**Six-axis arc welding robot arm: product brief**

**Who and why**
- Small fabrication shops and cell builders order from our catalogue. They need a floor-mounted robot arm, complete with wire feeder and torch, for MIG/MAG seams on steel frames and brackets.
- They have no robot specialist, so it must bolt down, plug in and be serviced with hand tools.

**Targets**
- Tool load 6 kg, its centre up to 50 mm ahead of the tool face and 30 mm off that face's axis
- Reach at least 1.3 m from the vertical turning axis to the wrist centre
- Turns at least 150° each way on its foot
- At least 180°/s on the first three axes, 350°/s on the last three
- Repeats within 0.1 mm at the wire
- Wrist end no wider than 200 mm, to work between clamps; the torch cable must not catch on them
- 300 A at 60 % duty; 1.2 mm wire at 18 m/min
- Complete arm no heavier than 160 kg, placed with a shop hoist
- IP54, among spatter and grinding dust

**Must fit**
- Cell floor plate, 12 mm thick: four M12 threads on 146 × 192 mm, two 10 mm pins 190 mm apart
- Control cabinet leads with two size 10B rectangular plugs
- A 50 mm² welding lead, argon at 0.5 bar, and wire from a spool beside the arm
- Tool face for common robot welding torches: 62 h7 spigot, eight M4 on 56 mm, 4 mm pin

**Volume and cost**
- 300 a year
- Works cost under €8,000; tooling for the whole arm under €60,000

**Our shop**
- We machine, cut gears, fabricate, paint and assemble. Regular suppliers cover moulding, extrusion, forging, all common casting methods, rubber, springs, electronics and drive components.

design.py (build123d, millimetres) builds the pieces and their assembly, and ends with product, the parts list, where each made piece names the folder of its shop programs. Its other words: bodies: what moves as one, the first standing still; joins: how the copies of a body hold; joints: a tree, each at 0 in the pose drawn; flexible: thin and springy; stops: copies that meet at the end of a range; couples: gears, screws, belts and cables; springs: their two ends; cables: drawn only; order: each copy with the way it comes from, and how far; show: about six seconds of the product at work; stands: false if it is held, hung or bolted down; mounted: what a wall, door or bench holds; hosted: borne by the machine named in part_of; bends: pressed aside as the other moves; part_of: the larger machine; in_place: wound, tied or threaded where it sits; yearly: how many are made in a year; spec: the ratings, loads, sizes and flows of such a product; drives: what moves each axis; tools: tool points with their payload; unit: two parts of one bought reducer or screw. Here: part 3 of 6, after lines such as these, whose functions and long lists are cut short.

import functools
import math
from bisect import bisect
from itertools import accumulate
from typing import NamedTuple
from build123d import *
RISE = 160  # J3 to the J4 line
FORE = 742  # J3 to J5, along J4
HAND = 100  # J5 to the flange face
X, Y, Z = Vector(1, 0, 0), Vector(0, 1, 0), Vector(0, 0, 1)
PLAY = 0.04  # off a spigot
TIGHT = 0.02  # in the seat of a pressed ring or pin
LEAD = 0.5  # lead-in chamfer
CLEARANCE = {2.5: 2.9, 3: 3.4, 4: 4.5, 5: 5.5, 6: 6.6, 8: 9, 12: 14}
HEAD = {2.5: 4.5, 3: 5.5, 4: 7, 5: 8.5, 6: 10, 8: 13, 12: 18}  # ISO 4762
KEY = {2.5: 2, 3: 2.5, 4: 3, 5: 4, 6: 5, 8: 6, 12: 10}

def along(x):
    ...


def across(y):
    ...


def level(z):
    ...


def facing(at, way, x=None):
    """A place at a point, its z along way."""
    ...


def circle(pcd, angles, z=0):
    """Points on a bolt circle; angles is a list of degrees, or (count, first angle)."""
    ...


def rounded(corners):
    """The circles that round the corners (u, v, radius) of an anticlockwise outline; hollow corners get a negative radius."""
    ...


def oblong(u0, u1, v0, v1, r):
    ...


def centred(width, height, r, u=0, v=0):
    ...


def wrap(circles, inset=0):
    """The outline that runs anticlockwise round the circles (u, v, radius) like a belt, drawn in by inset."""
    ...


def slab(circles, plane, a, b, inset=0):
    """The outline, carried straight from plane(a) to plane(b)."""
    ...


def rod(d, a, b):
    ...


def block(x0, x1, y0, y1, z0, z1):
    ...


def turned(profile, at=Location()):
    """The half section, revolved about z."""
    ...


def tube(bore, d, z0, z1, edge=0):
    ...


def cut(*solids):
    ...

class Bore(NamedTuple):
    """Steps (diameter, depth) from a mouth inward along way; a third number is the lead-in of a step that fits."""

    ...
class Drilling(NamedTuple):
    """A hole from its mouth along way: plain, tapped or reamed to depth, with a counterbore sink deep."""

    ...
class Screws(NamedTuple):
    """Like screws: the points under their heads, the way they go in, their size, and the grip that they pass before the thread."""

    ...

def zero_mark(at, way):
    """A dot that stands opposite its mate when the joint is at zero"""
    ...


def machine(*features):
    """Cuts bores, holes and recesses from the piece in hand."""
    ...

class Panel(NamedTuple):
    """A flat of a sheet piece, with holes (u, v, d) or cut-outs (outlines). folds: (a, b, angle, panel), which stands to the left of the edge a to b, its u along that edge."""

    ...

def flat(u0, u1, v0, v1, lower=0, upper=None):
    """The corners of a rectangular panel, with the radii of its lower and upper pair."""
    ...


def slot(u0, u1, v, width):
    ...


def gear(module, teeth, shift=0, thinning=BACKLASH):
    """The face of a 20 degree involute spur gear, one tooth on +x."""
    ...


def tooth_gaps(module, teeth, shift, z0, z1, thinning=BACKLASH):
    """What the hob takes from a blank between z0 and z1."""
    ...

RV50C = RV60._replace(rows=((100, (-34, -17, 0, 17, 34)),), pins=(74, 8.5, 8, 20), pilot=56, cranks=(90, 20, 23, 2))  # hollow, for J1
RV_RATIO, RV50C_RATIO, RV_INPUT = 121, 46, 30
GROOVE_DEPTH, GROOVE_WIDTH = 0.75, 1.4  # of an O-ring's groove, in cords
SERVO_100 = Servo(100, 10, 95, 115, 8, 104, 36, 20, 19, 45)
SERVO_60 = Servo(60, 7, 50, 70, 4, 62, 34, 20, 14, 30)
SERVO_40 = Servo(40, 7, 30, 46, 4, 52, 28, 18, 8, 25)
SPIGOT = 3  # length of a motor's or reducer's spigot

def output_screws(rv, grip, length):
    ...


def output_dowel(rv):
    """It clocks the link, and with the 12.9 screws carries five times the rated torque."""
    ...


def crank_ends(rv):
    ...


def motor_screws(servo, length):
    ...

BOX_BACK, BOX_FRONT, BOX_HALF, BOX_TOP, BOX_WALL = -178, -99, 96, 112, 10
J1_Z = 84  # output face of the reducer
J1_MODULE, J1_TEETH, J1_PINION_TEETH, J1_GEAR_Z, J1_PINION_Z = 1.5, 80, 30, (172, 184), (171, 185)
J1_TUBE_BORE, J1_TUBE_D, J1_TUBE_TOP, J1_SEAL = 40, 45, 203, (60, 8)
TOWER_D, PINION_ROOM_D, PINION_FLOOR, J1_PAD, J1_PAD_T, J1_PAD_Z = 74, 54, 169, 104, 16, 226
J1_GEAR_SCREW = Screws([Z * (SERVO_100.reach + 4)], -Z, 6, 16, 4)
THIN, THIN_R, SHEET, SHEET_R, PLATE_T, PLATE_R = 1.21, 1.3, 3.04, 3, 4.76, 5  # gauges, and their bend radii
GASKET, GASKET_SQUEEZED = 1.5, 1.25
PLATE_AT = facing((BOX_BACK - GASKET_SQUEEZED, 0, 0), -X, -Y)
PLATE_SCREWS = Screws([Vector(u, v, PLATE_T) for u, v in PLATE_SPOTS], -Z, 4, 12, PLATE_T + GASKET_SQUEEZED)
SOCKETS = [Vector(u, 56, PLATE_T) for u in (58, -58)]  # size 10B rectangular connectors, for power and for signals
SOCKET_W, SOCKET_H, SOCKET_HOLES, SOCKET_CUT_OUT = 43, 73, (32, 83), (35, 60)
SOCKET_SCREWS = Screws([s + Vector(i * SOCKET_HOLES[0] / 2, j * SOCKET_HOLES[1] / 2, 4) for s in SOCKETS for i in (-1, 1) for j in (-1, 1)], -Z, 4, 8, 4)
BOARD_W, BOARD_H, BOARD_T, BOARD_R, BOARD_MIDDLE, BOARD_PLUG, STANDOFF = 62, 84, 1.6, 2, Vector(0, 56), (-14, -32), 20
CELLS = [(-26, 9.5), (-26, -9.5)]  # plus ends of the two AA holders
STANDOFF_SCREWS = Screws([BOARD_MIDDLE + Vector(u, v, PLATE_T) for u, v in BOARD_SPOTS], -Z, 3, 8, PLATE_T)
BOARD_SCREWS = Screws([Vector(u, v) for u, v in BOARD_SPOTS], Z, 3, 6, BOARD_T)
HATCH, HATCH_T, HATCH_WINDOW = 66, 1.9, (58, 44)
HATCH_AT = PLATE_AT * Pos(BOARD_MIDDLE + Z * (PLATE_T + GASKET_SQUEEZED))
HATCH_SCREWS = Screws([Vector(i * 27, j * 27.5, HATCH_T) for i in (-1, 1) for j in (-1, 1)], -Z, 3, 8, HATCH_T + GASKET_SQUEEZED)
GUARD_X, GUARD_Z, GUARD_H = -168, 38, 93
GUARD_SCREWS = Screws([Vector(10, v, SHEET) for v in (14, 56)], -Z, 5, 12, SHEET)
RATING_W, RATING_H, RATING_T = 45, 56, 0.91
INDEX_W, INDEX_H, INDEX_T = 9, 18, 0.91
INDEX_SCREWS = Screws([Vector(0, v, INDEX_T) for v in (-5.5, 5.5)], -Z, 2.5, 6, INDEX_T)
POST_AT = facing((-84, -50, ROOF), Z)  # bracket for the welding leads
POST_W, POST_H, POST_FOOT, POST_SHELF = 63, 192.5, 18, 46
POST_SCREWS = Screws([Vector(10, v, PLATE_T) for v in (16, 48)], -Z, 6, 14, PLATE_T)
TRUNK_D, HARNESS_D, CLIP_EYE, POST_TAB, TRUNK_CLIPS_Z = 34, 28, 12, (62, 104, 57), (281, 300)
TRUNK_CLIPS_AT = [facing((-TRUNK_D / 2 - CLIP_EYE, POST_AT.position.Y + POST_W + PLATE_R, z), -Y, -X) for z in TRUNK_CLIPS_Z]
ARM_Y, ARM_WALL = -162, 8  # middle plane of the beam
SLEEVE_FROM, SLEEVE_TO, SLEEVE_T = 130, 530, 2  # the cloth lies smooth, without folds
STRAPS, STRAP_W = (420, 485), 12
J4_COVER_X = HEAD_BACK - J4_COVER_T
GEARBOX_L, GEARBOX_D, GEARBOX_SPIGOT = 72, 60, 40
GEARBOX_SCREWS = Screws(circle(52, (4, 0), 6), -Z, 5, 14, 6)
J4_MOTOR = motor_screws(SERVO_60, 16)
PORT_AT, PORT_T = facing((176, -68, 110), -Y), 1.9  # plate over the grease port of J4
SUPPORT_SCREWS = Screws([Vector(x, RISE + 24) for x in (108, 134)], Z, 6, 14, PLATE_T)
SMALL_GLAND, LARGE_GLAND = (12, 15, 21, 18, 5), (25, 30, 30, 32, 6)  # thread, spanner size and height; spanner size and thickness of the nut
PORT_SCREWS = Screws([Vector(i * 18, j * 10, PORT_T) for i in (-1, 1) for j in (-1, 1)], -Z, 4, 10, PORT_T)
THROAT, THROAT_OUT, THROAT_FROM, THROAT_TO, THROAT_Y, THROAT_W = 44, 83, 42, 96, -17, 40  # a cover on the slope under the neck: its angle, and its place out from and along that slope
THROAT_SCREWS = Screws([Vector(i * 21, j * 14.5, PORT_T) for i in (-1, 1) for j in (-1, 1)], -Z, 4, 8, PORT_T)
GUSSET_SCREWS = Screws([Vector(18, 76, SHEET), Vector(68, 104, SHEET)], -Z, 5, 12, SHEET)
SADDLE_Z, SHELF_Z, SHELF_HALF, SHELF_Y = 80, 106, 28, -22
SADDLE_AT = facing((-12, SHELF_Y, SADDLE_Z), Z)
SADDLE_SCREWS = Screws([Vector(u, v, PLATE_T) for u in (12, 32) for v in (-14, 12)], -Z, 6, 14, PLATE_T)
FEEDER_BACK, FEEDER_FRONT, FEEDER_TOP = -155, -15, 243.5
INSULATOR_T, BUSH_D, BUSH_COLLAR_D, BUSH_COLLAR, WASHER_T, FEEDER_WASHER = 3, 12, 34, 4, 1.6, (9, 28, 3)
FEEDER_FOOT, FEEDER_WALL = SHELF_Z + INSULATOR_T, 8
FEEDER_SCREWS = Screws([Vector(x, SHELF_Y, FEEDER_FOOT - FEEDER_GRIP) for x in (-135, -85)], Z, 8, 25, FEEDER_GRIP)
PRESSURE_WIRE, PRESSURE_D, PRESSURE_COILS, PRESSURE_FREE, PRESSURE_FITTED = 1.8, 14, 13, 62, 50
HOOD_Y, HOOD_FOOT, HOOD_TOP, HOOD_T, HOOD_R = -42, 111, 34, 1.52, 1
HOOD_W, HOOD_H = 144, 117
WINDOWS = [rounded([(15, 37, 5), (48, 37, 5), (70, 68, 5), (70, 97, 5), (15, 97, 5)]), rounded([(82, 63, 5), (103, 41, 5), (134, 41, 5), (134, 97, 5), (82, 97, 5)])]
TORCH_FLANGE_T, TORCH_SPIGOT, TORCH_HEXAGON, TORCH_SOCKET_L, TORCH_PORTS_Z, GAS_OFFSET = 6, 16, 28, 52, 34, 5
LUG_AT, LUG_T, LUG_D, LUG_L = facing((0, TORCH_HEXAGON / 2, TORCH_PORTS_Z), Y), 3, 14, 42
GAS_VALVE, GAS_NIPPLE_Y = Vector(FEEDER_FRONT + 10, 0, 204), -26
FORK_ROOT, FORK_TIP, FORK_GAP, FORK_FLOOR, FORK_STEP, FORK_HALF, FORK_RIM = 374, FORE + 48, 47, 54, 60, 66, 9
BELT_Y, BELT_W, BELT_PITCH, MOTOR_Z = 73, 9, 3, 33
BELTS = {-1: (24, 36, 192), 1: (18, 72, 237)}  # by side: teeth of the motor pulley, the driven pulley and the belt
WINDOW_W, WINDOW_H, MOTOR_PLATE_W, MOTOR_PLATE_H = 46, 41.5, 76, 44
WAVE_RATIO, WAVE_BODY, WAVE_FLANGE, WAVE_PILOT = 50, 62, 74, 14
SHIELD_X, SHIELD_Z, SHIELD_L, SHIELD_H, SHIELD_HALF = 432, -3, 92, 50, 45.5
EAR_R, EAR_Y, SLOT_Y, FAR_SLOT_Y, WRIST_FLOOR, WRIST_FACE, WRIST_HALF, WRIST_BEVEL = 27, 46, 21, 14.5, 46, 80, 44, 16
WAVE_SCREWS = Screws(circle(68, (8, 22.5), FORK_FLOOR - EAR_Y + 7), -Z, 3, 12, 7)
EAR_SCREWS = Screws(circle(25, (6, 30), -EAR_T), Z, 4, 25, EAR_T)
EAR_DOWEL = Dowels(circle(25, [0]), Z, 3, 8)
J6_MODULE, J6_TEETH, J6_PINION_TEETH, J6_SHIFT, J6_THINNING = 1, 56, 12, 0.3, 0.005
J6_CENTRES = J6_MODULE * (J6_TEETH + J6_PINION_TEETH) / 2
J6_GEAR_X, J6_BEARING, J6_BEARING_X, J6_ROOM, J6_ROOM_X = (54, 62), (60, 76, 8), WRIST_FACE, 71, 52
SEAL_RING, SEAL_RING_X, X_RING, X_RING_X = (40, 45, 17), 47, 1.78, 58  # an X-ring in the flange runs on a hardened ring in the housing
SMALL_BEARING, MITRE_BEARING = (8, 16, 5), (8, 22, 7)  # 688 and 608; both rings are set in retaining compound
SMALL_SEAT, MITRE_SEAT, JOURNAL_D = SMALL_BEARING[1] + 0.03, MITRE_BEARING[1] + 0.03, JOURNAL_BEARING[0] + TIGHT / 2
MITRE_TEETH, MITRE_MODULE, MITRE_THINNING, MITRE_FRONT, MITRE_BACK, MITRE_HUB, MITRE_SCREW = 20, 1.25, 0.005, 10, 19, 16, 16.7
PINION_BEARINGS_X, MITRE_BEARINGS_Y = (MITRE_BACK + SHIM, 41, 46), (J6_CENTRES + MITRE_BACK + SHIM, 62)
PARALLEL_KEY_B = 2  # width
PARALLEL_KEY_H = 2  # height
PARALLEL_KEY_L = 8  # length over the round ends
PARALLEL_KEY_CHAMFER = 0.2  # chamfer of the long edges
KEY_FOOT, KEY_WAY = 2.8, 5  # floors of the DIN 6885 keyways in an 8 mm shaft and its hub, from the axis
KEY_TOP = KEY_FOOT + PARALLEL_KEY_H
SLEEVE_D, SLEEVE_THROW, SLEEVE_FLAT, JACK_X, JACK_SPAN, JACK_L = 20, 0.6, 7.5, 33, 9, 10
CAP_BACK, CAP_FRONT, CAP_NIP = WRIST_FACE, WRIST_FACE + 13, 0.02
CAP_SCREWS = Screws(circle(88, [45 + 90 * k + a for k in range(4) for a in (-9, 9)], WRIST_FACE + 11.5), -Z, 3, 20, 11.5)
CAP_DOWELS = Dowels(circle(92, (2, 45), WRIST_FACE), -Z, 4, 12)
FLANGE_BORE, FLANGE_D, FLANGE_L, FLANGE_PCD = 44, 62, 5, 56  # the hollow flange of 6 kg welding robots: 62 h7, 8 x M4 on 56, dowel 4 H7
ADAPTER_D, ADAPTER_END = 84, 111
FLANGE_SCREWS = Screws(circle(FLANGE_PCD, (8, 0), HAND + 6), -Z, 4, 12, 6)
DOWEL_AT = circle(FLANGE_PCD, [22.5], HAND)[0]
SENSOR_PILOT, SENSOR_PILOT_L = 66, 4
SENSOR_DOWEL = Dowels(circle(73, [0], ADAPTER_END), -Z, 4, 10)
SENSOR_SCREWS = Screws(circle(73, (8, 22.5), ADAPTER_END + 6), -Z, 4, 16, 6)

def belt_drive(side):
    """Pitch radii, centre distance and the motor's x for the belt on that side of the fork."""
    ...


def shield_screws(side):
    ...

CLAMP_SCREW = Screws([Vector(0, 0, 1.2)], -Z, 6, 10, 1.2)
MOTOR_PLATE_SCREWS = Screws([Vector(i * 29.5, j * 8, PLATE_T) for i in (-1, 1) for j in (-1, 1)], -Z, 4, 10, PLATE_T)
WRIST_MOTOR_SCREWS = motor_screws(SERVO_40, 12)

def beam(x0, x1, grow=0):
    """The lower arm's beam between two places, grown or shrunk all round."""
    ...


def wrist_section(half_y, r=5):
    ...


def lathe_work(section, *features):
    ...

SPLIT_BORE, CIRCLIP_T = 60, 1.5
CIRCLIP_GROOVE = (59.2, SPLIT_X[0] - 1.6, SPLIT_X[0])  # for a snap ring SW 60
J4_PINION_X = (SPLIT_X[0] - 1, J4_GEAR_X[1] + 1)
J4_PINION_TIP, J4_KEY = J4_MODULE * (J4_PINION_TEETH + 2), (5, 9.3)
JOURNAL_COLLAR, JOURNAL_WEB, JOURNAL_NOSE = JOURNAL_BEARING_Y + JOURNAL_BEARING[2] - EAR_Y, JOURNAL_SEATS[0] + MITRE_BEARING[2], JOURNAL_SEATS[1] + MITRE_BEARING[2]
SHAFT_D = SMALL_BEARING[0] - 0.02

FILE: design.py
MITRE_SHAFT = tube(0, SHAFT_D, MITRE_FRONT - 1, BELT_Y + 6 - J6_CENTRES, 0.3)
KEYS_Z = (MITRE_FRONT + MITRE_BACK) / 2, BELT_Y + 0.5 - J6_CENTRES  # under a mitre gear, and under the pulley


def keyseat(z):
    """Its outline, on a plane across x."""
    return [(0, z + way * (PARALLEL_KEY_L - PARALLEL_KEY_B) / 2, PARALLEL_KEY_B / 2) for way in (-1, 1)]


def make_mitre_shaft():
    with BuildPart() as shaft:
        add(lathe_work(MITRE_SHAFT))
        cut(*[slab(keyseat(z), along, KEY_FOOT, KEY_WAY) for z in KEYS_Z])
    return shaft.part


J6_PINION_X, J6_PINION_TIP = (J6_GEAR_X[0] - 1, J6_GEAR_X[1] + 1), J6_MODULE * (J6_PINION_TEETH + 2 + 2 * J6_SHIFT)
SLEEVE_END = PINION_BEARINGS_X[-1] + SMALL_BEARING[2]
J6_PINION = [(0, MITRE_FRONT - 1), (SHAFT_D, MITRE_FRONT - 1, 0.3), (SHAFT_D, SLEEVE_END), (10, SLEEVE_END), (10, J6_PINION_X[0]), (J6_PINION_TIP, J6_PINION_X[0]), (J6_PINION_TIP, J6_PINION_X[1]), (0, J6_PINION_X[1])]


def make_j6_pinion():
    with BuildPart() as pinion:
        add(lathe_work(J6_PINION))
        cut(Rot(0, 0, 180 / J6_PINION_TEETH) * tooth_gaps(J6_MODULE, J6_PINION_TEETH, J6_SHIFT, *J6_PINION_X, J6_THINNING))
        cut(slab(keyseat(KEYS_Z[0]), along, KEY_FOOT, KEY_WAY))
    return pinion.part


PINION_SLEEVE = tube(0, SLEEVE_D - 0.03, PINION_BEARINGS_X[0], SLEEVE_END, 0.3)
SLEEVE_HOLE = Drilling(Vector(0, -SLEEVE_THROW, SLEEVE_END), -Z, 12, SLEEVE_END - PINION_BEARINGS_X[0])
SLEEVE_BORES = [Bore(SLEEVE_HOLE.at, -Z, [(SMALL_SEAT, 2 * SMALL_BEARING[2], 0.3)]), Bore(SLEEVE_HOLE.at - Z * SLEEVE_HOLE.depth, Z, [(SMALL_SEAT, SMALL_BEARING[2], 0.3)])]
JACK_FLAT = (JACK_X - 3, JACK_X + 3)


def make_pinion_sleeve():
    with BuildPart() as sleeve:
        add(lathe_work(PINION_SLEEVE, SLEEVE_HOLE, *SLEEVE_BORES))
        cut(block(-SLEEVE_D, SLEEVE_D, SLEEVE_FLAT - SLEEVE_THROW, SLEEVE_D, *JACK_FLAT))
    return sleeve.part


J6_TIP, J6_SEAT, J6_BEARING_END = J6_MODULE * (J6_TEETH + 2 - 2 * J6_SHIFT), J6_BEARING[0] + TIGHT / 2, J6_BEARING_X + J6_BEARING[2]
FLANGE_SPIGOT, FLANGE_TAIL, LINER_X = FLANGE_D - 0.02, J6_ROOM_X + 1, SEAL_RING_X + SEAL_RING[2] + 0.5
NUT_D, NUT_PITCH, NUT_T = J6_BEARING[0], 1, 6  # a lock nut clamps the inner ring against the shoulder
NUT_THREAD, NUT_RELIEF = (J6_BEARING_X - NUT_T - 1, J6_BEARING_X - 1.5), NUT_D - 1.5 * NUT_PITCH
X_RING_GROOVE, OVER_RING = (SEAL_RING[1] + 3.1, X_RING_X - 1, X_RING_X + 1), SEAL_RING[1] + 0.4
TOOL_FLANGE = [(OVER_RING, FLANGE_TAIL, LEAD), (51, FLANGE_TAIL), (51, J6_GEAR_X[0]), (J6_TIP, J6_GEAR_X[0]), (J6_TIP, J6_GEAR_X[1]), (52, J6_GEAR_X[1]), (52, NUT_THREAD[0]), (NUT_D, NUT_THREAD[0], LEAD), (NUT_D, NUT_THREAD[1]),
               (NUT_RELIEF, NUT_THREAD[1]), (NUT_RELIEF, J6_BEARING_X), (J6_SEAT, J6_BEARING_X), (J6_SEAT, J6_BEARING_END), (66, J6_BEARING_END), (66, HAND - FLANGE_L), (FLANGE_SPIGOT, HAND - FLANGE_L), (FLANGE_SPIGOT, HAND, 0.3),
               (FLANGE_BORE, HAND, LEAD), (FLANGE_BORE, LINER_X), (OVER_RING, LINER_X), (OVER_RING, X_RING_GROOVE[2]), X_RING_GROOVE[::2], X_RING_GROOVE[:2], (OVER_RING, X_RING_GROOVE[1])]
TOOL_FLANGE_HOLES = [*FLANGE_SCREWS.tapped(), Drilling(DOWEL_AT, -Z, 4, 6, "reamed", False)]


def make_tool_flange():
    with BuildPart() as flange:
        add(lathe_work(TOOL_FLANGE, *TOOL_FLANGE_HOLES))
        cut(tooth_gaps(J6_MODULE, J6_TEETH, -J6_SHIFT, *J6_GEAR_X, J6_THINNING))
    return flange.part


CAP_OUTLINE = wrist_section(EAR_Y, 12)
CAP_BORES = [Bore(Vector(0, 0, CAP_BACK), Z, [(J6_BEARING[1], J6_BEARING[2] - CAP_NIP, LEAD), (71, J6_BEARING_END - CAP_BACK + 1), (66.6, CAP_FRONT - CAP_BACK)])]
CAP_HOLES = [*CAP_SCREWS.clear(sink=CAP_FRONT - WRIST_FACE - CAP_SCREWS.grip), *CAP_DOWELS.mates(), zero_mark(Vector(2.5 - EAR_Y, 0, CAP_FRONT), -Z)]


def make_bearing_cap():
    with BuildPart() as cap:
        add(slab(CAP_OUTLINE, level, CAP_BACK, CAP_FRONT))
        machine(*CAP_BORES, *CAP_HOLES)
    return cap.part


COLLAR_D, COLLAR_END = 47, HAND + 2  # the adapter traps the liner by its collar
CABLE_LINER = [(SEAL_RING[0], LINER_X, LEAD), (FLANGE_BORE - 0.2, LINER_X, 0.3), (FLANGE_BORE - 0.2, HAND), (COLLAR_D, HAND), (COLLAR_D, COLLAR_END), (SEAL_RING[0], COLLAR_END, 1)]


def make_cable_liner():
    return lathe_work(CABLE_LINER)


ADAPTER_NOSE, ADAPTER_RECESS = ADAPTER_END + SENSOR_PILOT_L, FLANGE_D + 0.02
ADAPTER = [(ADAPTER_RECESS, HAND - FLANGE_L + 0.5, LEAD), (ADAPTER_D - 2, HAND - FLANGE_L + 0.5, 1), (ADAPTER_D, HAND + 3), (ADAPTER_D, ADAPTER_END, LEAD), (SENSOR_PILOT - PLAY, ADAPTER_END), (SENSOR_PILOT - PLAY, ADAPTER_NOSE, 0.3),
           (FLANGE_BORE, ADAPTER_NOSE, LEAD), (FLANGE_BORE, COLLAR_END + 0.1), (COLLAR_D + 0.3, COLLAR_END + 0.1), (COLLAR_D + 0.3, HAND), (ADAPTER_RECESS, HAND)]
ADAPTER_HOLES = [*FLANGE_SCREWS.clear(sink=ADAPTER_NOSE - HAND - FLANGE_SCREWS.grip), *SENSOR_SCREWS.tapped(ADAPTER_END - HAND + FLANGE_L - 0.5), *SENSOR_DOWEL.seats(), Drilling(DOWEL_AT, Z, 4.02, 4.5, "reamed", False)]
ADAPTER_MARK = zero_mark(Vector(-ADAPTER_D / 2, 0, HAND + 5), X)


def make_insulating_adapter():
    return lathe_work(ADAPTER, *ADAPTER_HOLES, ADAPTER_MARK)


FEEDER_INSULATOR = oblong(FEEDER_BACK - 1, FEEDER_FRONT + 1, HOOD_Y + 2, 16, 4)
INSULATOR_BORES = [Drilling(Vector(p.X, p.Y, FEEDER_FOOT), -Z, BUSH_D + 0.2, INSULATOR_T) for p in FEEDER_SCREWS.points]


def make_feeder_insulator():
    with BuildPart() as insulator:
        add(slab(FEEDER_INSULATOR, level, SHELF_Z, FEEDER_FOOT))
        machine(*INSULATOR_BORES)
    return insulator.part


BUSH_END = BUSH_COLLAR + PLATE_T + 2
INSULATING_BUSH = [(8.2, 0), (BUSH_COLLAR_D, 0, LEAD), (BUSH_COLLAR_D, BUSH_COLLAR), (BUSH_D, BUSH_COLLAR), (BUSH_D, BUSH_END, LEAD), (8.2, BUSH_END)]


def make_insulating_bush():
    return lathe_work(INSULATING_BUSH)


def make_pressure_spring():
    return lathe_work(tube(PRESSURE_D - 2 * PRESSURE_WIRE, PRESSURE_D, 0, PRESSURE_FITTED))


# ================================================================ sheet pieces
def sheet_work(panel, t, r=0):
    with BuildPart() as piece:
        add(panel.solids(t, r))
    return piece.part


def holes(screws, d=0):
    return [(p.X, p.Y, d or CLEARANCE[screws.d]) for p in screws.points]


PLATE_OUTLINE = flat(-BOX_HALF + 1, BOX_HALF - 1, 0.5, BOX_TOP - 0.5, 4)
CONNECTOR_PLATE = Panel(PLATE_OUTLINE, holes(PLATE_SCREWS) + holes(STANDOFF_SCREWS) + [centred(*SOCKET_CUT_OUT, 2, s.X, s.Y) for s in SOCKETS] + [centred(*HATCH_WINDOW, 4, BOARD_MIDDLE.X, BOARD_MIDDLE.Y)])
CONNECTOR_PLATE_HOLES = SOCKET_SCREWS.tapped(PLATE_T) + HATCH_SCREWS.on(PLATE_AT.inverse() * HATCH_AT).tapped(PLATE_T)
PLATE_GASKET = Panel(PLATE_OUTLINE, holes(PLATE_SCREWS) + [oblong(-83, 83, 11, 101, 6)])


def make_connector_plate():
    with BuildPart() as plate:
        add(sheet_work(CONNECTOR_PLATE, PLATE_T))
        machine(*CONNECTOR_PLATE_HOLES)
    return plate.part


def make_plate_gasket():
    return sheet_work(PLATE_GASKET, GASKET)


BATTERY_HATCH = Panel(flat(-HATCH / 2, HATCH / 2, -HATCH / 2, HATCH / 2, 4), holes(HATCH_SCREWS))
HATCH_GASKET = BATTERY_HATCH._replace(holes=holes(HATCH_SCREWS) + [centred(*HATCH_WINDOW, 4)])


def make_battery_hatch():
    return sheet_work(BATTERY_HATCH, HATCH_T)


def make_hatch_gasket():
    return sheet_work(HATCH_GASKET, GASKET)


CABLE_GUARD = Panel(flat(0, 24, 0, GUARD_H), holes(GUARD_SCREWS), [((24, GUARD_H), (24, 0), 32, Panel(flat(0, GUARD_H, 0, 52), [], [((0, 52), (GUARD_H, 52), -54, Panel(flat(0, GUARD_H, 0, 40, 0, 3)))]))])


def make_cable_guard():
    return sheet_work(CABLE_GUARD, SHEET, SHEET_R)


RATING_PLATE = Panel(flat(-RATING_W / 2, RATING_W / 2, -RATING_H / 2, RATING_H / 2, 2))


def make_rating_plate():
    return sheet_work(RATING_PLATE, RATING_T)


INDEX_PLATE = Panel(flat(-INDEX_W / 2, INDEX_W / 2, -INDEX_H / 2, INDEX_H / 2, 1), holes(INDEX_SCREWS))
INDEX_TICK = ((-INDEX_W / 2, 0), (INDEX_W / 2, 0))  # the zero of a joint is read by it


def make_index_plate():
    with BuildPart() as plate:
        add(sheet_work(INDEX_PLATE, INDEX_T))
        cut(block(INDEX_TICK[0][0], INDEX_TICK[1][0], -0.1, 0.1, INDEX_T - 0.3, INDEX_T))
    return plate.part


POST_SHELF_HOLES = [(52, 12, 12.5), (52, 35, 12.5), (25, 22, 20.2)]  # wire hose, gas hose and welding lead
POST_SHELF_AT = Pos(POST_FOOT + 2 * PLATE_R + PLATE_T, POST_W, POST_H + 2 * (PLATE_T + PLATE_R))
LEAD_BRACKET = Panel(flat(0, POST_FOOT, 0, POST_W), [], [((POST_FOOT, POST_W), (POST_FOOT, 0), 90, Panel(flat(0, POST_W, 0, POST_H), [oblong(15, 41, 158, 176, 3)], [
    ((0, POST_H), (POST_W, POST_H), -90, Panel(flat(0, POST_W, 0, POST_SHELF, 0, 5), POST_SHELF_HOLES[2:])),
    ((0, POST_TAB[0]), (0, POST_TAB[1]), -90, Panel(flat(0, POST_TAB[1] - POST_TAB[0], 0, POST_TAB[2], 0, 5)))]))])
TRUNK_SCREWS = CLAMP_SCREW._replace(points=[CLAMP_SCREW.on(place).points[0] for place in TRUNK_CLIPS_AT], way=Y)

LEAD_BRACKET_HOLES = [*POST_SCREWS.clear(), *TRUNK_SCREWS.on(POST_AT.inverse()).tapped(PLATE_T),  # near the bends, so drilled after them
                      *[Drilling(POST_SHELF_AT.position + Vector(v, -u), -Z, d, PLATE_T) for u, v, d in POST_SHELF_HOLES[:2]]]


def make_lead_bracket():
    with BuildPart() as bracket:
        add(sheet_work(LEAD_BRACKET, PLATE_T, PLATE_R))
        machine(*LEAD_BRACKET_HOLES)
    return bracket.part


PORT_PLATE = Panel(flat(-24, 24, -16, 16, 2), holes(PORT_SCREWS))


def make_port_plate():
    return sheet_work(PORT_PLATE, PORT_T)


NECK_COVER = Panel(flat((THROAT_FROM - THROAT_TO) / 2, (THROAT_TO - THROAT_FROM) / 2, -THROAT_W / 2, THROAT_W / 2, 2), holes(THROAT_SCREWS))


def make_neck_cover():
    return sheet_work(NECK_COVER, PORT_T)


GUSSET = Panel([(8, 34, 4), (22, 34, 4), (100, 100, 3), (100, 112, 3), (62, 112, 3), (40, 90, 10), (8, 84, 3)], holes(GUSSET_SCREWS) + [(18, 48, 12)])  # its eye takes the strap that ties up the leads for transport


def make_lead_hanger():
    return sheet_work(GUSSET, SHEET)


SUPPORT_HOLES = [(FEEDER_FRONT + TORCH_PORTS_Z, RISE + TORCH_HEXAGON / 2 + LUG_D / 2, LARGE_GLAND[0] + 0.5), (GAS_VALVE.X, GAS_VALVE.Z + 2, SMALL_GLAND[0] + 0.5)]  # in line with the lug and the gas valve
LEAD_SUPPORT = Panel([(-2, 160, 10), (38, 160, 12), (58, 174, 20), (146, 174, 5), (146, 198, 5), (46, 202, 30), (10, 219, 10), (-18, 219, 8), (-18, 192, 10)], holes(SUPPORT_SCREWS) + SUPPORT_HOLES)


def make_lead_support():
    return sheet_work(LEAD_SUPPORT, PLATE_T)


JOGGLE, JOGGLE_BENDS = 60, 2 * PLATE_R + PLATE_T  # its angle, and the sum of both bends' radii
SHELF_RISE = (SHELF_Z - SADDLE_Z - PLATE_T - JOGGLE_BENDS * (1 - math.cos(math.radians(JOGGLE)))) / math.sin(math.radians(JOGGLE))
SHELF_FROM = SADDLE_AT.position.X - JOGGLE_BENDS * math.sin(math.radians(JOGGLE)) - SHELF_RISE * math.cos(math.radians(JOGGLE))
FEEDER_BRACKET = Panel(flat(0, 42, -SHELF_HALF, SHELF_HALF), holes(SADDLE_SCREWS), [((0, -SHELF_HALF), (0, SHELF_HALF), JOGGLE, Panel(flat(0, 2 * SHELF_HALF, 0, SHELF_RISE), [], [
    ((0, SHELF_RISE), (2 * SHELF_HALF, SHELF_RISE), -JOGGLE, Panel(flat(0, 2 * SHELF_HALF, 0, 122, 0, 5), [[(SHELF_HALF, SHELF_FROM - p.X + k, BUSH_D / 2 + 0.1) for k in (-8, 8)] for p in FEEDER_SCREWS.points]))]))])  # the slots set the torch cable's slack


def make_feeder_bracket():
    return sheet_work(FEEDER_BRACKET, PLATE_T, PLATE_R)


HOOD_SETBACK = (HOOD_T + HOOD_R) * math.tan(math.radians(22.5))
HOOD_SLOPE = (FEEDER_TOP + HOOD_T - HOOD_FOOT - HOOD_H - HOOD_SETBACK) * math.sqrt(2) - 2 * HOOD_SETBACK
HOOD_CHEEK = HOOD_H - 3
FEEDER_HOOD = Panel([(0, 0, 0), (HOOD_W, 0, 0), (HOOD_W, HOOD_H, 0), (0, HOOD_H, 0)], [*WINDOWS, oblong(70, 84, 20, 50, 1)], [
    ((0, HOOD_H), (HOOD_W, HOOD_H), 45, Panel(flat(0, HOOD_W, 0, HOOD_SLOPE), [], [((0, HOOD_SLOPE), (HOOD_W, HOOD_SLOPE), 45, Panel(flat(0, HOOD_W, 0, HOOD_TOP), [(HOOD_W / 2 + k, HOOD_TOP - 9, 3.4) for k in (-16, 16)]))])),
    ((0, 0), (0, HOOD_CHEEK), 90, Panel([(0, 0, 0), (HOOD_CHEEK, 0, 0), (HOOD_CHEEK, 2, 0), (HOOD_H + 2, 2, 0), (HOOD_H + 14.5, 14.5, 0), (HOOD_H + 14.5, 42, 2), (113, 42, 2), (109, 22, 2), (75, 7, 2), (0, 7, 2)])),
    ((HOOD_W, HOOD_CHEEK), (HOOD_W, 0), 90, Panel([(0, 0, 0), (HOOD_CHEEK, 0, 0), (HOOD_CHEEK, 26, 2), (48, 26, 4), (48, 46, 2), (-17.5, 46, 2), (-17.5, 14.5, 0), (-5, 2, 0), (0, 2, 0)]))])


def make_feeder_hood():
    return sheet_work(FEEDER_HOOD, HOOD_T, HOOD_R)


PANE_T = 2
HOOD_PANE = Panel([(8, 30, 3), (62, 30, 3), (62, 57, 3), (92, 57, 3), (92, 30, 3), (HOOD_W - 4, 30, 3), (HOOD_W - 4, 104, 3), (8, 104, 3)])


def make_hood_pane():
    return sheet_work(HOOD_PANE, PANE_T)


MOTOR_PLATE = Panel(flat(-MOTOR_PLATE_W / 2, MOTOR_PLATE_W / 2, -MOTOR_PLATE_H / 2, MOTOR_PLATE_H / 2, 5),
                    [(0, 0, SERVO_40.spigot + 0.3), *[slot(p.X - 2, p.X + 2, p.Y, CLEARANCE[4]) for p in MOTOR_PLATE_SCREWS.points]])  # the slots tension the belt
MOTOR_PLATE_HOLES = WRIST_MOTOR_SCREWS.tapped(PLATE_T)


def make_motor_plate():
    with BuildPart() as plate:
        add(sheet_work(MOTOR_PLATE, PLATE_T))
        machine(*MOTOR_PLATE_HOLES)
    return plate.part


SHIELD_AT = Pos(SHIELD_X, 0, SHIELD_Z)
MOTOR_SHIELD = Panel(flat(0, SHIELD_L, -SHIELD_HALF, SHIELD_HALF), [hole for s in BELTS for hole in holes(shield_screws(s).on(SHIELD_AT.inverse()))], [
    ((SHIELD_L, SHIELD_HALF), (SHIELD_L, -SHIELD_HALF), 45, Panel(flat(0, 2 * SHIELD_HALF, 0, 9), [], [((0, 9), (2 * SHIELD_HALF, 9), 45, Panel(flat(0, 2 * SHIELD_HALF, 0, SHIELD_H, 0, 2)))]))])


def make_motor_shield():
    return sheet_work(MOTOR_SHIELD, THIN, THIN_R)


BOARD = Panel(flat(-BOARD_W / 2, BOARD_W / 2, -BOARD_H / 2, BOARD_H / 2, BOARD_R), holes(BOARD_SCREWS, 3.2) + [(u + du, v + dv, 2.6) for u, v in CELLS for du, dv in ((2.75, 6), (49.25, -6))])


def make_battery_board():
    return sheet_work(BOARD, BOARD_T)


def wrapping(x0, x1, inner, t):
    """A layer round the lower arm's beam, about the beam's middle line."""
    return Pos(0, -ARM_Y, 0) * (beam(x0, x1, inner + t) - beam(x0 - 1, x1 + 1, inner))


def make_sleeve_half():
    with BuildPart() as half:
        add(wrapping(SLEEVE_FROM, SLEEVE_TO, 0, SLEEVE_T))
        split(bisect_by=Plane.XY, keep=Keep.TOP)
    return half.part


def make_strap(x):
    with BuildPart() as strap:
        add(wrapping(x, x + STRAP_W, SLEEVE_T, 1))
    return strap.part


# ================================================================ bought parts
def make_screw(d, length):
    """ISO 4762."""
    with BuildPart() as screw:
        add(turned([(0, -length), (d, -length, min(0.12 * d, 0.6)), (d, 0), (HEAD[d], 0), (HEAD[d], d, 0.09 * d), (0, d)]))
        with BuildSketch(level(d)):
            RegularPolygon(KEY[d] / 2, 6, major_radius=False)
        extrude(amount=-0.55 * d, mode=Mode.SUBTRACT)
    return screw.part


def make_set_screw(length, d=3):
    """ISO 4026."""
    with BuildPart() as screw:
        add(turned([(0, -length), (d, -length, 0.12 * d), (d, 0), (0, 0)]))
        with BuildSketch():
            RegularPolygon(d / 4, 6, major_radius=False)
        extrude(amount=-d / 2, mode=Mode.SUBTRACT)
    return screw.part


def make_grease_plug():
    """DIN 906, M10 x 1."""
    with BuildPart() as plug:
        add(turned([(0, -8), (10, -8, 0.6), (10, 0), (0, 0)]))
        cut(hexagon(5, -4, 0))
    return plug.part


def make_dowel(d, length):
    return make_ring(0, d, length, d / 10)


def make_parallel_key_key():
    with BuildPart() as key:
        with BuildSketch():
            SlotOverall(PARALLEL_KEY_L, PARALLEL_KEY_B)
        extrude(amount=PARALLEL_KEY_H)
        chamfer(key.faces().sort_by(Axis.Z)[0].edges() + key.faces().sort_by(Axis.Z)[-1].edges(), PARALLEL_KEY_CHAMFER)
    return key.part


def make_ring(bore, d, width, edge=0):
    return lathe_work(tube(bore, d, 0, width, edge))


def make_reducer_case(rv, screws):
    bore, body, groove = rv.carrier + 0.1, rv.body - PLAY, rv.flange_to + 5
    section = [(bore, 2), (body, 2, 1), (body, rv.flange_from), (rv.flange, rv.flange_from, 1), (rv.flange, rv.flange_to, LEAD), (body, rv.flange_to), (body, groove), (rv.body - 3, groove), (rv.body - 3, groove + 2.8), (body, groove + 2.8),
               (body, rv.case_to, 1), (bore, rv.case_to), (bore, rv.flange_to), (bore - 12, rv.flange_to), (bore - 12, rv.flange_from), (bore, rv.flange_from)]
    return lathe_work(section, *screws.clear(end=rv.flange_to - rv.flange_from))


CENTRE_HUB, CENTRE_COLLAR = 56, (62, 44, 54)


def reducer_threads(rv):
    return output_screws(rv, 0, 16).tapped()


def make_reducer_output(rv):
    """That of J1 carries the cable tube, on which the centre gear runs."""
    d, waist, (_, pocket, ring, cord) = rv.carrier, (rv.flange_from - 0.05, rv.flange_to + 0.05), rv.cranks
    inside = [(RV_INPUT + 1, rv.length), (RV_INPUT + 1, 14), (0, 14), (0, -SPIGOT)]
    if rv is RV50C:
        inside = [(CENTRE_HUB + 0.1, rv.length), (CENTRE_HUB + 0.1, CENTRE_COLLAR[2] + 0.05), (CENTRE_COLLAR[0] + 0.1, CENTRE_COLLAR[2] + 0.05), (CENTRE_COLLAR[0] + 0.1, CENTRE_COLLAR[1] - 0.05), (J1_TUBE_D, CENTRE_COLLAR[1] - 0.05),
                  (J1_TUBE_D, J1_TUBE_TOP - J1_Z, 1), (J1_TUBE_BORE, J1_TUBE_TOP - J1_Z, 1), (J1_TUBE_BORE, -SPIGOT, 4)]
    with BuildPart() as output:
        add(lathe_work([(rv.pilot - PLAY, -SPIGOT, LEAD), (rv.pilot - PLAY, 0), (d, 0, 1), (d, waist[0]), (d - 12, waist[0]), (d - 12, waist[1]), (d, waist[1]), (d, rv.length, 2), *inside],
                       *reducer_threads(rv), *output_dowel(rv).seats()))
        cut(*[rod(pocket, p, p + Z * 8) for p in crank_ends(rv)])
        cut(*[turned(tube(ring, ring + 2 * GROOVE_WIDTH * cord, 0, GROOVE_DEPTH * cord), Pos(p)) for p in crank_ends(rv)])
    return output.part


def crank_rings(rv, hub):
    ring, cord = rv.cranks[2:]
    return [hub * Pos(p + Z * (GROOVE_DEPTH * cord / 2)) * one(make_o_ring, ring, cord) for p in crank_ends(rv)]


def make_centre_gear():
    """Its small gear meshes inside the reducer."""
    (collar, foot, neck), (low, high) = CENTRE_COLLAR, (z - J1_Z for z in J1_GEAR_Z)
    with BuildPart() as centre_gear:
        extrude(Pos(0, 0, low) * gear(J1_MODULE, J1_TEETH), amount=high - low, dir=Z)
        add(turned([(0, foot), (collar, foot), (collar, neck), (CENTRE_HUB, neck), (CENTRE_HUB, low), (0, low)]))
        cut(rod(J1_TUBE_D + 0.1, Z * foot, Z * high), turned(tube(CENTRE_HUB + 8, J1_MODULE * J1_TEETH - 16, high - 6, high)))
    return centre_gear.part


def shaft_key(servo):
    """Width and outer face of the key in a motor's shaft."""
    return {19: (6, 12), 14: (5, 9)}[servo.shaft]


def keyed_bore(servo, z0, z1):
    width, top = shaft_key(servo)
    return [rod(servo.shaft + 0.02, (0, 0, z0), (0, 0, z1)), block(0, top + 0.3, -width / 2 - 0.01, width / 2 + 0.01, z0, z1)]


def input_screw(servo):
    return Screws([Vector(0, 0, servo.reach + 8)], -Z, 6, 20, 8)


def make_input_gear(servo):
    """It lies on the motor's shaft; its teeth mesh inside the reducer."""
    with BuildPart() as sleeve:
        add(lathe_work(tube(0, RV_INPUT, 6, servo.reach + 8, 1), *input_screw(servo).clear()))
        cut(*keyed_bore(servo, 0, servo.reach))
    return sleeve.part


def make_j1_input_gear():
    """The pinion for the centre gear, on the motor's shaft."""
    end, start = (J1_PAD_Z - z for z in J1_PINION_Z)
    with BuildPart() as pinion:
        extrude(Pos(0, 0, start) * Rot(0, 0, 180 / J1_PINION_TEETH) * gear(J1_MODULE, J1_PINION_TEETH), amount=end - start, dir=Z)
        add(turned(tube(0, RV_INPUT + 4, 6, start)))
        cut(*keyed_bore(SERVO_100, 0, SERVO_100.reach))
        machine(*J1_GEAR_SCREW.clear(sink=end - J1_GEAR_SCREW.points[0].Z))
    return pinion.part


def servo_section(servo):
    """The square body, its corners set back for the flange screws."""
    h = servo.square / 2
    c = servo.pcd / 2 / math.sqrt(2) - HEAD[servo.screw] / 2 - 0.5
    corner = [(h, c - 1, 1), (c, c, HEAD[servo.screw] / 2 - 1), (c - 1, h, 1)]
    turn = lambda u, v, k: [(u, v), (-v, u), (-u, -v), (v, -u)][k]
    return rounded([(*turn(u, v, k), r) for k in range(4) for u, v, r in corner])


PLUG_TONGUE, PLUG_BARB = (9, 7, 4), 0.4  # width, height and depth; one corner is cut off as a key
PLUG_KEYED = rounded([(-4.5, -3.5, 0.5), (4.5, -3.5, 0.5), (4.5, 1.5, 0.5), (2.5, 3.5, 0.5), (-4.5, 3.5, 0.5)])


def plug_tongue():
    """It goes in along -z, and its barbs latch."""
    w, _, depth = PLUG_TONGUE
    return slab(PLUG_KEYED, level, -depth, 0) + block(-w / 2 - PLUG_BARB, w / 2 + PLUG_BARB, -2, 1, 0.5 - depth, 1.5 - depth)


def power_socket_at(servo):
    return facing((0, servo.square / 2 + 12 * (servo.square > 40), 13 - servo.stator + 2 * (servo.square > 40)), Y)


def signal_socket_at(servo):
    return facing((0, servo.square / 2 - 0.5, 1.5 - servo.stator - servo.brake - servo.encoder / 2), Y)


def make_motor_plug(width, height):
    """A plain square block over its keyed tongue."""
    with BuildPart() as plug:
        add(slab(centred(width, width, 2), level, 0, height))
        add(plug_tongue())
    return plug.part


def cooling_grooves(servo, z0, z1):
    h, s = servo.square / 2, servo.square
    return [Rot(0, 0, a) * block(h - 1.5, h + 1, v - 1, v + 1, z0, z1) for a in (0, 180, 270) for v in (-0.27 * s, -0.21 * s, 0.21 * s, 0.27 * s)]


def make_servo_stator(servo):
    h, s = servo.square / 2, servo.square
    with BuildPart() as stator:
        add(slab(oblong(-h, h, -h, h, 0.08 * s if s < 100 else 11), level, -servo.flange, 0))
        add(slab(servo_section(servo), level, -servo.stator, -servo.flange))
        add(turned(tube(0, servo.spigot - PLAY, -1, SPIGOT, LEAD)))
        if s >= 80:
            cut(*cooling_grooves(servo, -servo.stator, -servo.flange - 4))
        if s == 100:  # the power socket
            add(slab(oblong(-17, 17, 18 - servo.stator - 14, 18 - servo.stator + 20, 3), across, h - 1, h + 14))
            add(rod(24, (0, h + 5, 21 - servo.stator), (0, h + 38, 21 - servo.stator)))
            add(turned(tube(0, 26, -13, 34, 2), Pos(0, h + 34, 21 - servo.stator)))
        elif s > 40:
            add(slab(oblong(-11, 11, 4 - servo.stator, 26 - servo.stator, 2), across, h - 1, h + 12))
        if s < 100:
            cut(power_socket_at(servo) * plug_tongue())
        cut(rod(servo.shaft + 1.1, (0, 0, -servo.stator), (0, 0, SPIGOT)), rod(0.5 * s + 1, (0, 0, 6 - servo.stator), (0, 0, -servo.flange - 4)))
        machine(*motor_screws(servo, 0).clear())
    return stator.part


BRAKE_PLUG, BRAKE_PLUG_L = Vector(0, 66, -124), 30  # the angled plug on a main motor's brake


def make_servo_brake(servo):
    end = -servo.stator - servo.brake
    with BuildPart() as brake:
        add(slab(servo_section(servo), level, end, -servo.stator, 0.3))
        if servo.square == 100:
            cut(*cooling_grooves(servo, end, -servo.stator))
            add(rod(14, BRAKE_PLUG - Y * 17, BRAKE_PLUG))
            add(turned(tube(0, 16, -BRAKE_PLUG_L / 2, BRAKE_PLUG_L / 2, 1.5), facing(BRAKE_PLUG, X)))
        cut(rod(servo.shaft + 1.1, (0, 0, end), (0, 0, -servo.stator)), rod(0.6 * servo.square + 1, (0, 0, -servo.stator - 12), (0, 0, -servo.stator - 6)))
    return brake.part


def make_servo_encoder(servo):
    top = -servo.stator - servo.brake
    d = min(0.85 * servo.square, 64)
    with BuildPart() as encoder:
        add(turned([(0, top - servo.encoder), (d - 3, top - servo.encoder, 2), (d, top), (0, top)]))
        add(slab(oblong(-7, 7, top - servo.encoder + 3, top, 2), across, 0, servo.square / 2 - 0.5))  # signal socket
        cut(rod(0.5 * d + 1, (0, 0, top - 9), (0, 0, top)), signal_socket_at(servo) * plug_tongue())
    return encoder.part


def make_servo_rotor(servo):
    """Shaft, magnets, brake disc and encoder disc."""
    s, d, brake, top = servo.square, servo.shaft, -servo.stator - 9, -servo.stator - servo.brake
    disc = 0.5 * min(0.85 * s, 64)
    section = [(0, top - 6), (disc, top - 6), (disc, top - 4), (d + 1, top - 4), (d + 1, brake - 2.8), (0.6 * s, brake - 2.8), (0.6 * s, brake + 2.8), (d + 1, brake + 2.8), (d + 1, 6.1 - servo.stator), (0.5 * s, 6.1 - servo.stator),
               (0.5 * s, -servo.flange - 4.1), (d + 1, -servo.flange - 4.1), (d + 1, SPIGOT), (d, SPIGOT), (d, servo.reach, LEAD), (0, servo.reach)]
    with BuildPart() as rotor:
        add(turned(section))
        if s == 40:
            cut(slab(keyseat(BELT_Y - FORK_FLOOR), along, KEY_FOOT, KEY_WAY))
        else:
            width, key = shaft_key(servo)
            add(block(0, key, -width / 2, width / 2, 8, servo.reach - 3))
        if s >= 80:
            machine(*input_screw(servo).tapped())
    return rotor.part


GEARBOX_THREADS = [*GEARBOX_SCREWS.tapped(), *J4_MOTOR.on(Pos(0, 0, -GEARBOX_L)).tapped()]
PINION_SCREW = Screws([Vector(0, 0, J4_PINION_X[1] - J4_COVER_X + 1.2)], -Z, 5, 12, 1.2)


def make_gearbox_housing():
    with BuildPart() as housing:
        add(turned([(0, -GEARBOX_L), (GEARBOX_D, -GEARBOX_L), (GEARBOX_D, 0, LEAD), (GEARBOX_SPIGOT - PLAY, 0), (GEARBOX_SPIGOT - PLAY, SPIGOT, LEAD), (0, SPIGOT)]))
        add(slab(oblong(-30, 30, -30, 30, 4), level, -GEARBOX_L, 20 - GEARBOX_L))
        machine(Bore(Vector(0, 0, -GEARBOX_L), Z, [(SERVO_60.spigot, 4), (22.1, 11.9), (26.1, 42), (38.1, 58), (20.1, GEARBOX_L + SPIGOT)]), *GEARBOX_THREADS)
    return housing.part


def make_gearbox_input():
    with BuildPart() as sun:
        add(turned([(0, 5), (22, 5, LEAD), (22, 12), (26, 12), (26, 41.9), (12, 41.9), (12, 50), (0, 50)]))
        cut(*keyed_bore(SERVO_60, 0, SERVO_60.reach + 1))
    return sun.part


def make_gearbox_output():
    seat, end = J4_PINION_X[0] - J4_COVER_X, J4_PINION_X[1] - J4_COVER_X
    with BuildPart() as output:
        add(lathe_work([(0, 50.1 - GEARBOX_L), (12.1, 50.1 - GEARBOX_L), (12.1, 42.1 - GEARBOX_L), (38, 42.1 - GEARBOX_L), (38, 57.9 - GEARBOX_L), (20, 57.9 - GEARBOX_L), (20, seat), (13.98, seat), (13.98, end, LEAD), (0, end)], *PINION_SCREW.tapped()))
        add(block(4, 9, -J4_KEY[0] / 2 + 0.01, J4_KEY[0] / 2 - 0.01, seat + 1, end - 2))
    return output.part


WAVE_SEAT, WAVE_END = FORK_FLOOR - EAR_Y, FORK_HALF - EAR_Y
WAVE_THREADS = EAR_SCREWS.tapped()


def make_wave_housing():
    """Circular spline, the outer ring of the crossed roller bearing, and the input cover."""
    body = WAVE_BODY - PLAY
    return lathe_work([(50.1, 1.5), (body, 1.5, LEAD), (body, WAVE_SEAT), (WAVE_FLANGE, WAVE_SEAT), (WAVE_FLANGE, WAVE_SEAT + 7), (58, WAVE_SEAT + 7), (58, WAVE_END, 1), (10.1, WAVE_END), (10.1, WAVE_END - 3),
                       (44, WAVE_END - 3), (44, 10.1), (54.1, 10.1), (54.1, 3.9), (50.1, 3.9)], *WAVE_SCREWS.clear())


def make_wave_output():
    """Inner ring and flexspline."""
    return lathe_work([(0, -SPIGOT), (WAVE_PILOT - PLAY, -SPIGOT, LEAD), (WAVE_PILOT - PLAY, 0), (50, 0), (50, 4), (54, 4), (54, 10), (43.6, 10), (43.6, 16.5), (42, 16.5), (42, 11), (0, 11)], *WAVE_THREADS, *EAR_DOWEL.seats())


def make_wave_generator():
    end = BELT_Y + 6 - EAR_Y
    with BuildPart() as generator:
        add(turned([(0, 11.5), (41.8, 11.5), (41.8, 16.8), (10, 16.8), (10, WAVE_END + 1), (8, WAVE_END + 1), (8, end, LEAD), (0, end)]))
        cut(slab(keyseat(BELT_Y - EAR_Y), along, KEY_FOOT, KEY_WAY))
    return generator.part


def make_bearing_ring(size, outer):
    """One ring of a bearing (bore, outside, width); the rolling row is drawn as a ridge on the inner one."""
    bore, d, width = size
    pitch, h, middle, gap = (bore + d) / 2, 0.22 * min(width, (d - bore) / 2), width / 2, 0.25 * (d - bore) / 2
    if outer:
        return lathe_work([(pitch + gap, 0), (d, 0, 0.3), (d, width, 0.3), (pitch + gap, width), (pitch + gap, middle + h), (pitch + gap + 2 * h, middle), (pitch + gap, middle - h)])
    return lathe_work([(bore, 0, 0.2), (pitch - gap, 0), (pitch - gap, middle - h), (pitch + gap - 0.1, middle - h), (pitch + gap + 2 * h - 0.1, middle), (pitch + gap - 0.1, middle + h), (pitch - gap, middle + h), (pitch - gap, width), (bore, width, 0.2)])


def make_small_bearing(size, outer):
    bore, d, width = size
    parting = {16: 10.6, 22: 12.5}[d]
    return lathe_work([(parting + 0.1, 0), (d, 0, 0.2), (d, width, 0.2), (parting + 0.1, width)] if outer else tube(bore, parting, 0, width))


def make_lock_ring():
    """Slotted lock nut."""
    with BuildPart() as nut:
        add(turned([(NUT_D, 0), (65.5, 0), (68, 1), (68, NUT_T, 0.3), (NUT_D, NUT_T)]))
        cut(*[Rot(0, 0, 90 * k) * block(32.5, 35, -2.5, 2.5, 0, NUT_T) for k in range(4)])
    return nut.part


def make_x_ring():
    middle, lobe = (SEAL_RING[1] + X_RING_GROOVE[0]) / 4, 0.4
    with BuildPart() as ring:
        with BuildSketch(Plane.XZ):
            with Locations((middle, 0)):
                Rectangle(1.2, 1.2)
                with GridLocations(X_RING - 2 * lobe, X_RING - 2 * lobe, 2, 2):
                    Circle(lobe)
        revolve(axis=Axis.Z)
    return ring.part


def make_lip_seal(shaft, d, width):
    """Its air side lies on z = 0."""
    h = d - shaft
    return lathe_work([(shaft + 0.25 * h, 0), (d, 0, 0.4), (d, width), (d - 0.25 * h, width), (d - 0.25 * h, 0.3 * width), (shaft + 0.45 * h, 0.3 * width), (shaft + 0.45 * h, 0.92 * width), (shaft + 0.2 * h, 0.92 * width), (shaft, 0.7 * width), (shaft + 0.22 * h, 0.3 * width)])


def make_o_ring(bore, cord):
    with BuildPart() as ring:
        Torus((bore + cord) / 2, cord / 2)
    return ring.part


def make_circlip():
    with BuildPart() as clip:
        with BuildSketch():
            Circle(CIRCLIP_GROOVE[0] / 2 + 2.3)
            Circle(CIRCLIP_GROOVE[0] / 2, mode=Mode.SUBTRACT)
            with Locations((-31, 0)):
                Rectangle(10, 4, mode=Mode.SUBTRACT)
        extrude(amount=CIRCLIP_T)
    return clip.part


def belt_lean(side):
    r1, r2, centres, _ = belt_drive(side)
    return math.asin((r1 - r2) / centres)


def belt_point(side, s, h):
    """The point s along the belt, clockwise from the top of the motor pulley, and h outside the pitch line."""
    (r1, r2, centres, _), a = belt_drive(side), belt_lean(side)
    run, wrapped = centres * math.cos(a), r2 * (math.pi - 2 * a)
    if s < run:
        return (r1 + h) * math.sin(a) + s * math.cos(a), (r1 + h) * math.cos(a) - s * math.sin(a)
    if s < run + wrapped:
        t = math.pi / 2 - a - (s - run) / r2
        return centres + (r2 + h) * math.cos(t), (r2 + h) * math.sin(t)
    if (s := s - run - wrapped) < run:
        return centres + (r2 + h) * math.sin(a) - s * math.cos(a), -(r2 + h) * math.cos(a) - s * math.sin(a)
    t = a - math.pi / 2 - (s - run) / r1
    return (r1 + h) * math.cos(t), (r1 + h) * math.sin(t)


def belt_at(side):
    x = belt_drive(side)[3]
    return facing((x, side * BELT_Y, MOTOR_Z), Y * side, Vector(FORE - x, 0, -MOTOR_Z))


def make_belt(side):
    r1, r2, centres, _ = belt_drive(side)
    tooth = [(-1.05, -0.39), (-0.55, -1.5), (0.55, -1.5), (1.05, -0.39)]
    inside = [belt_point(side, (k + 0.5) * BELT_PITCH + u, h) for k in range(BELTS[side][2]) for u, h in tooth]
    with BuildPart() as belt:
        extrude(Face(wrap([(0, 0, r1 + 0.8), (centres, 0, r2 + 0.8)]), [Wire.make_polygon(inside)]), amount=BELT_W / 2, both=True)
    return belt.part


def pulley_size(side, driven):
    """Teeth, bore, the key's face, and the length of the set screw on it; the smallest pulley has no room for one."""
    teeth = BELTS[side][driven]
    return teeth, 8, KEY_TOP, {18: 0, 72: 8}.get(teeth, 4)


def keyway(z0, z1):
    return block(0, KEY_WAY, -PARALLEL_KEY_B / 2, PARALLEL_KEY_B / 2, z0, z1)


def make_pulley(side, driven):
    """Its keyway and set screw lie on +x; z = 0 is the middle of the belt."""
    teeth, bore, _, screw = pulley_size(side, driven)
    r = teeth * BELT_PITCH / math.tau
    u, v = belt_point(side, ((math.ceil(belt_drive(side)[2] / BELT_PITCH) + 2.5) if driven else BELTS[side][2] - 0.5) * BELT_PITCH, 0)
    first = math.degrees(math.atan2(v, u - belt_drive(side)[2] * driven)) + side * math.degrees(math.asin(MOTOR_Z / belt_drive(side)[2]))
    with BuildPart() as pulley:
        with BuildSketch():
            Circle(r - 0.39)
            with PolarLocations(r - 0.39, teeth, first):
                Polygon((0.3, 1.2), (-1.28, 0.6), (-1.28, -0.6), (0.3, -1.2), align=None, mode=Mode.SUBTRACT)
        extrude(amount=5, both=True)
        if teeth < 72:
            add([turned(tube(0, 2 * r + 3.5, z, z + 1)) for z in (-6, 5)])
        else:
            hub_face = EAR_Y + JOURNAL_NOSE - BELT_Y
            cut(turned([(0, -6), (30, -6), (30, hub_face + 0.6), (12, hub_face + 0.6), (12, hub_face), (0, hub_face)]))
            cut(*[rod(15, p, p + Z * 12) for p in circle(47, (4, 45), -6)])
        cut(rod(bore + 0.02, (0, 0, -12), (0, 0, 12)), keyway(-6, 6))
        if screw:
            cut(rod(3, (0, 0, 0), (r + 1, 0, 0)))
    return pulley.part


def mitre_tooth_gap(scale):
    """The involute gap of the spur gear that the back cone unrolls to, scaled about the apex."""
    m, r, c = MITRE_MODULE, MITRE_MODULE * MITRE_TEETH / 2, math.sqrt(0.5)
    pitch, base = r / c, r / c * math.cos(math.radians(20))
    involute = lambda h: math.tan(a := math.acos(base / (pitch + h))) - a
    half = lambda h: (math.pi * m / 2 + MITRE_THINNING) / (2 * pitch) + involute(h) - involute(0)
    at = lambda h, w: Vector(r + h * c, w, r - h * c) * scale
    flank = lambda side: [at((pitch + h) * math.cos(half(h)) - pitch, side * (pitch + h) * math.sin(half(h))) for h in (-0.8 * m, 0, 1.2 * m)]
    left, right, roots = flank(1), flank(-1), [at(-1.25 * m, side * 0.5 * m) for side in (1, -1)]
    return Wire([Edge.make_three_point_arc(*left), Edge.make_line(left[2], right[2]), Edge.make_three_point_arc(*right[::-1]), *Wire.make_polygon([right[0], *roots[::-1], left[0]], close=False).edges()])


def make_mitre_gear():
    """Its pitch cone has its apex at the origin; key and set screw lie on +x."""
    m, r, c = MITRE_MODULE, MITRE_MODULE * MITRE_TEETH / 2, math.sqrt(0.5)
    cone = lambda k, h: (2 * k * (r + h * c), k * (r - h * c))
    toe, heel = MITRE_FRONT / (r + 1.6 * m * c), cone(1, -2.2 * m)
    with BuildPart() as mitre:
        add(turned([(8, MITRE_FRONT), cone(toe, -1.6 * m), cone(toe, m), cone(1, m), heel, (MITRE_HUB, heel[1]), (MITRE_HUB, MITRE_BACK, 0.3), (8, MITRE_BACK)]))
        tooth_gap = Solid.make_loft([mitre_tooth_gap(0.62), mitre_tooth_gap(1.06)], ruled=True)
        cut(*[Rot(0, 0, 360 * k / MITRE_TEETH) * tooth_gap for k in range(MITRE_TEETH)])
        cut(rod(3, (0, 0, MITRE_SCREW), (MITRE_HUB, 0, MITRE_SCREW)), keyway(0, MITRE_BACK))
    return mitre.part


def make_eye_bolt():
    """M8; its ring swivels into line with the sling."""
    with BuildPart() as bolt:
        add(turned([(0, -13), (8, -13, 0.75), (8, 0), (20, 0), (20, 2.7), (4.5, 6), (0, 6)]))
        with Locations(Location((0, 0, 18), (90, 0, 0))):
            Torus(14, 4)
    return bolt.part


def hexagon(af, z0, z1):
    return Solid.extrude(Face(Wire.make_polygon(circle(af / math.cos(math.pi / 6), (6, 0), z0))), Z * (z1 - z0))
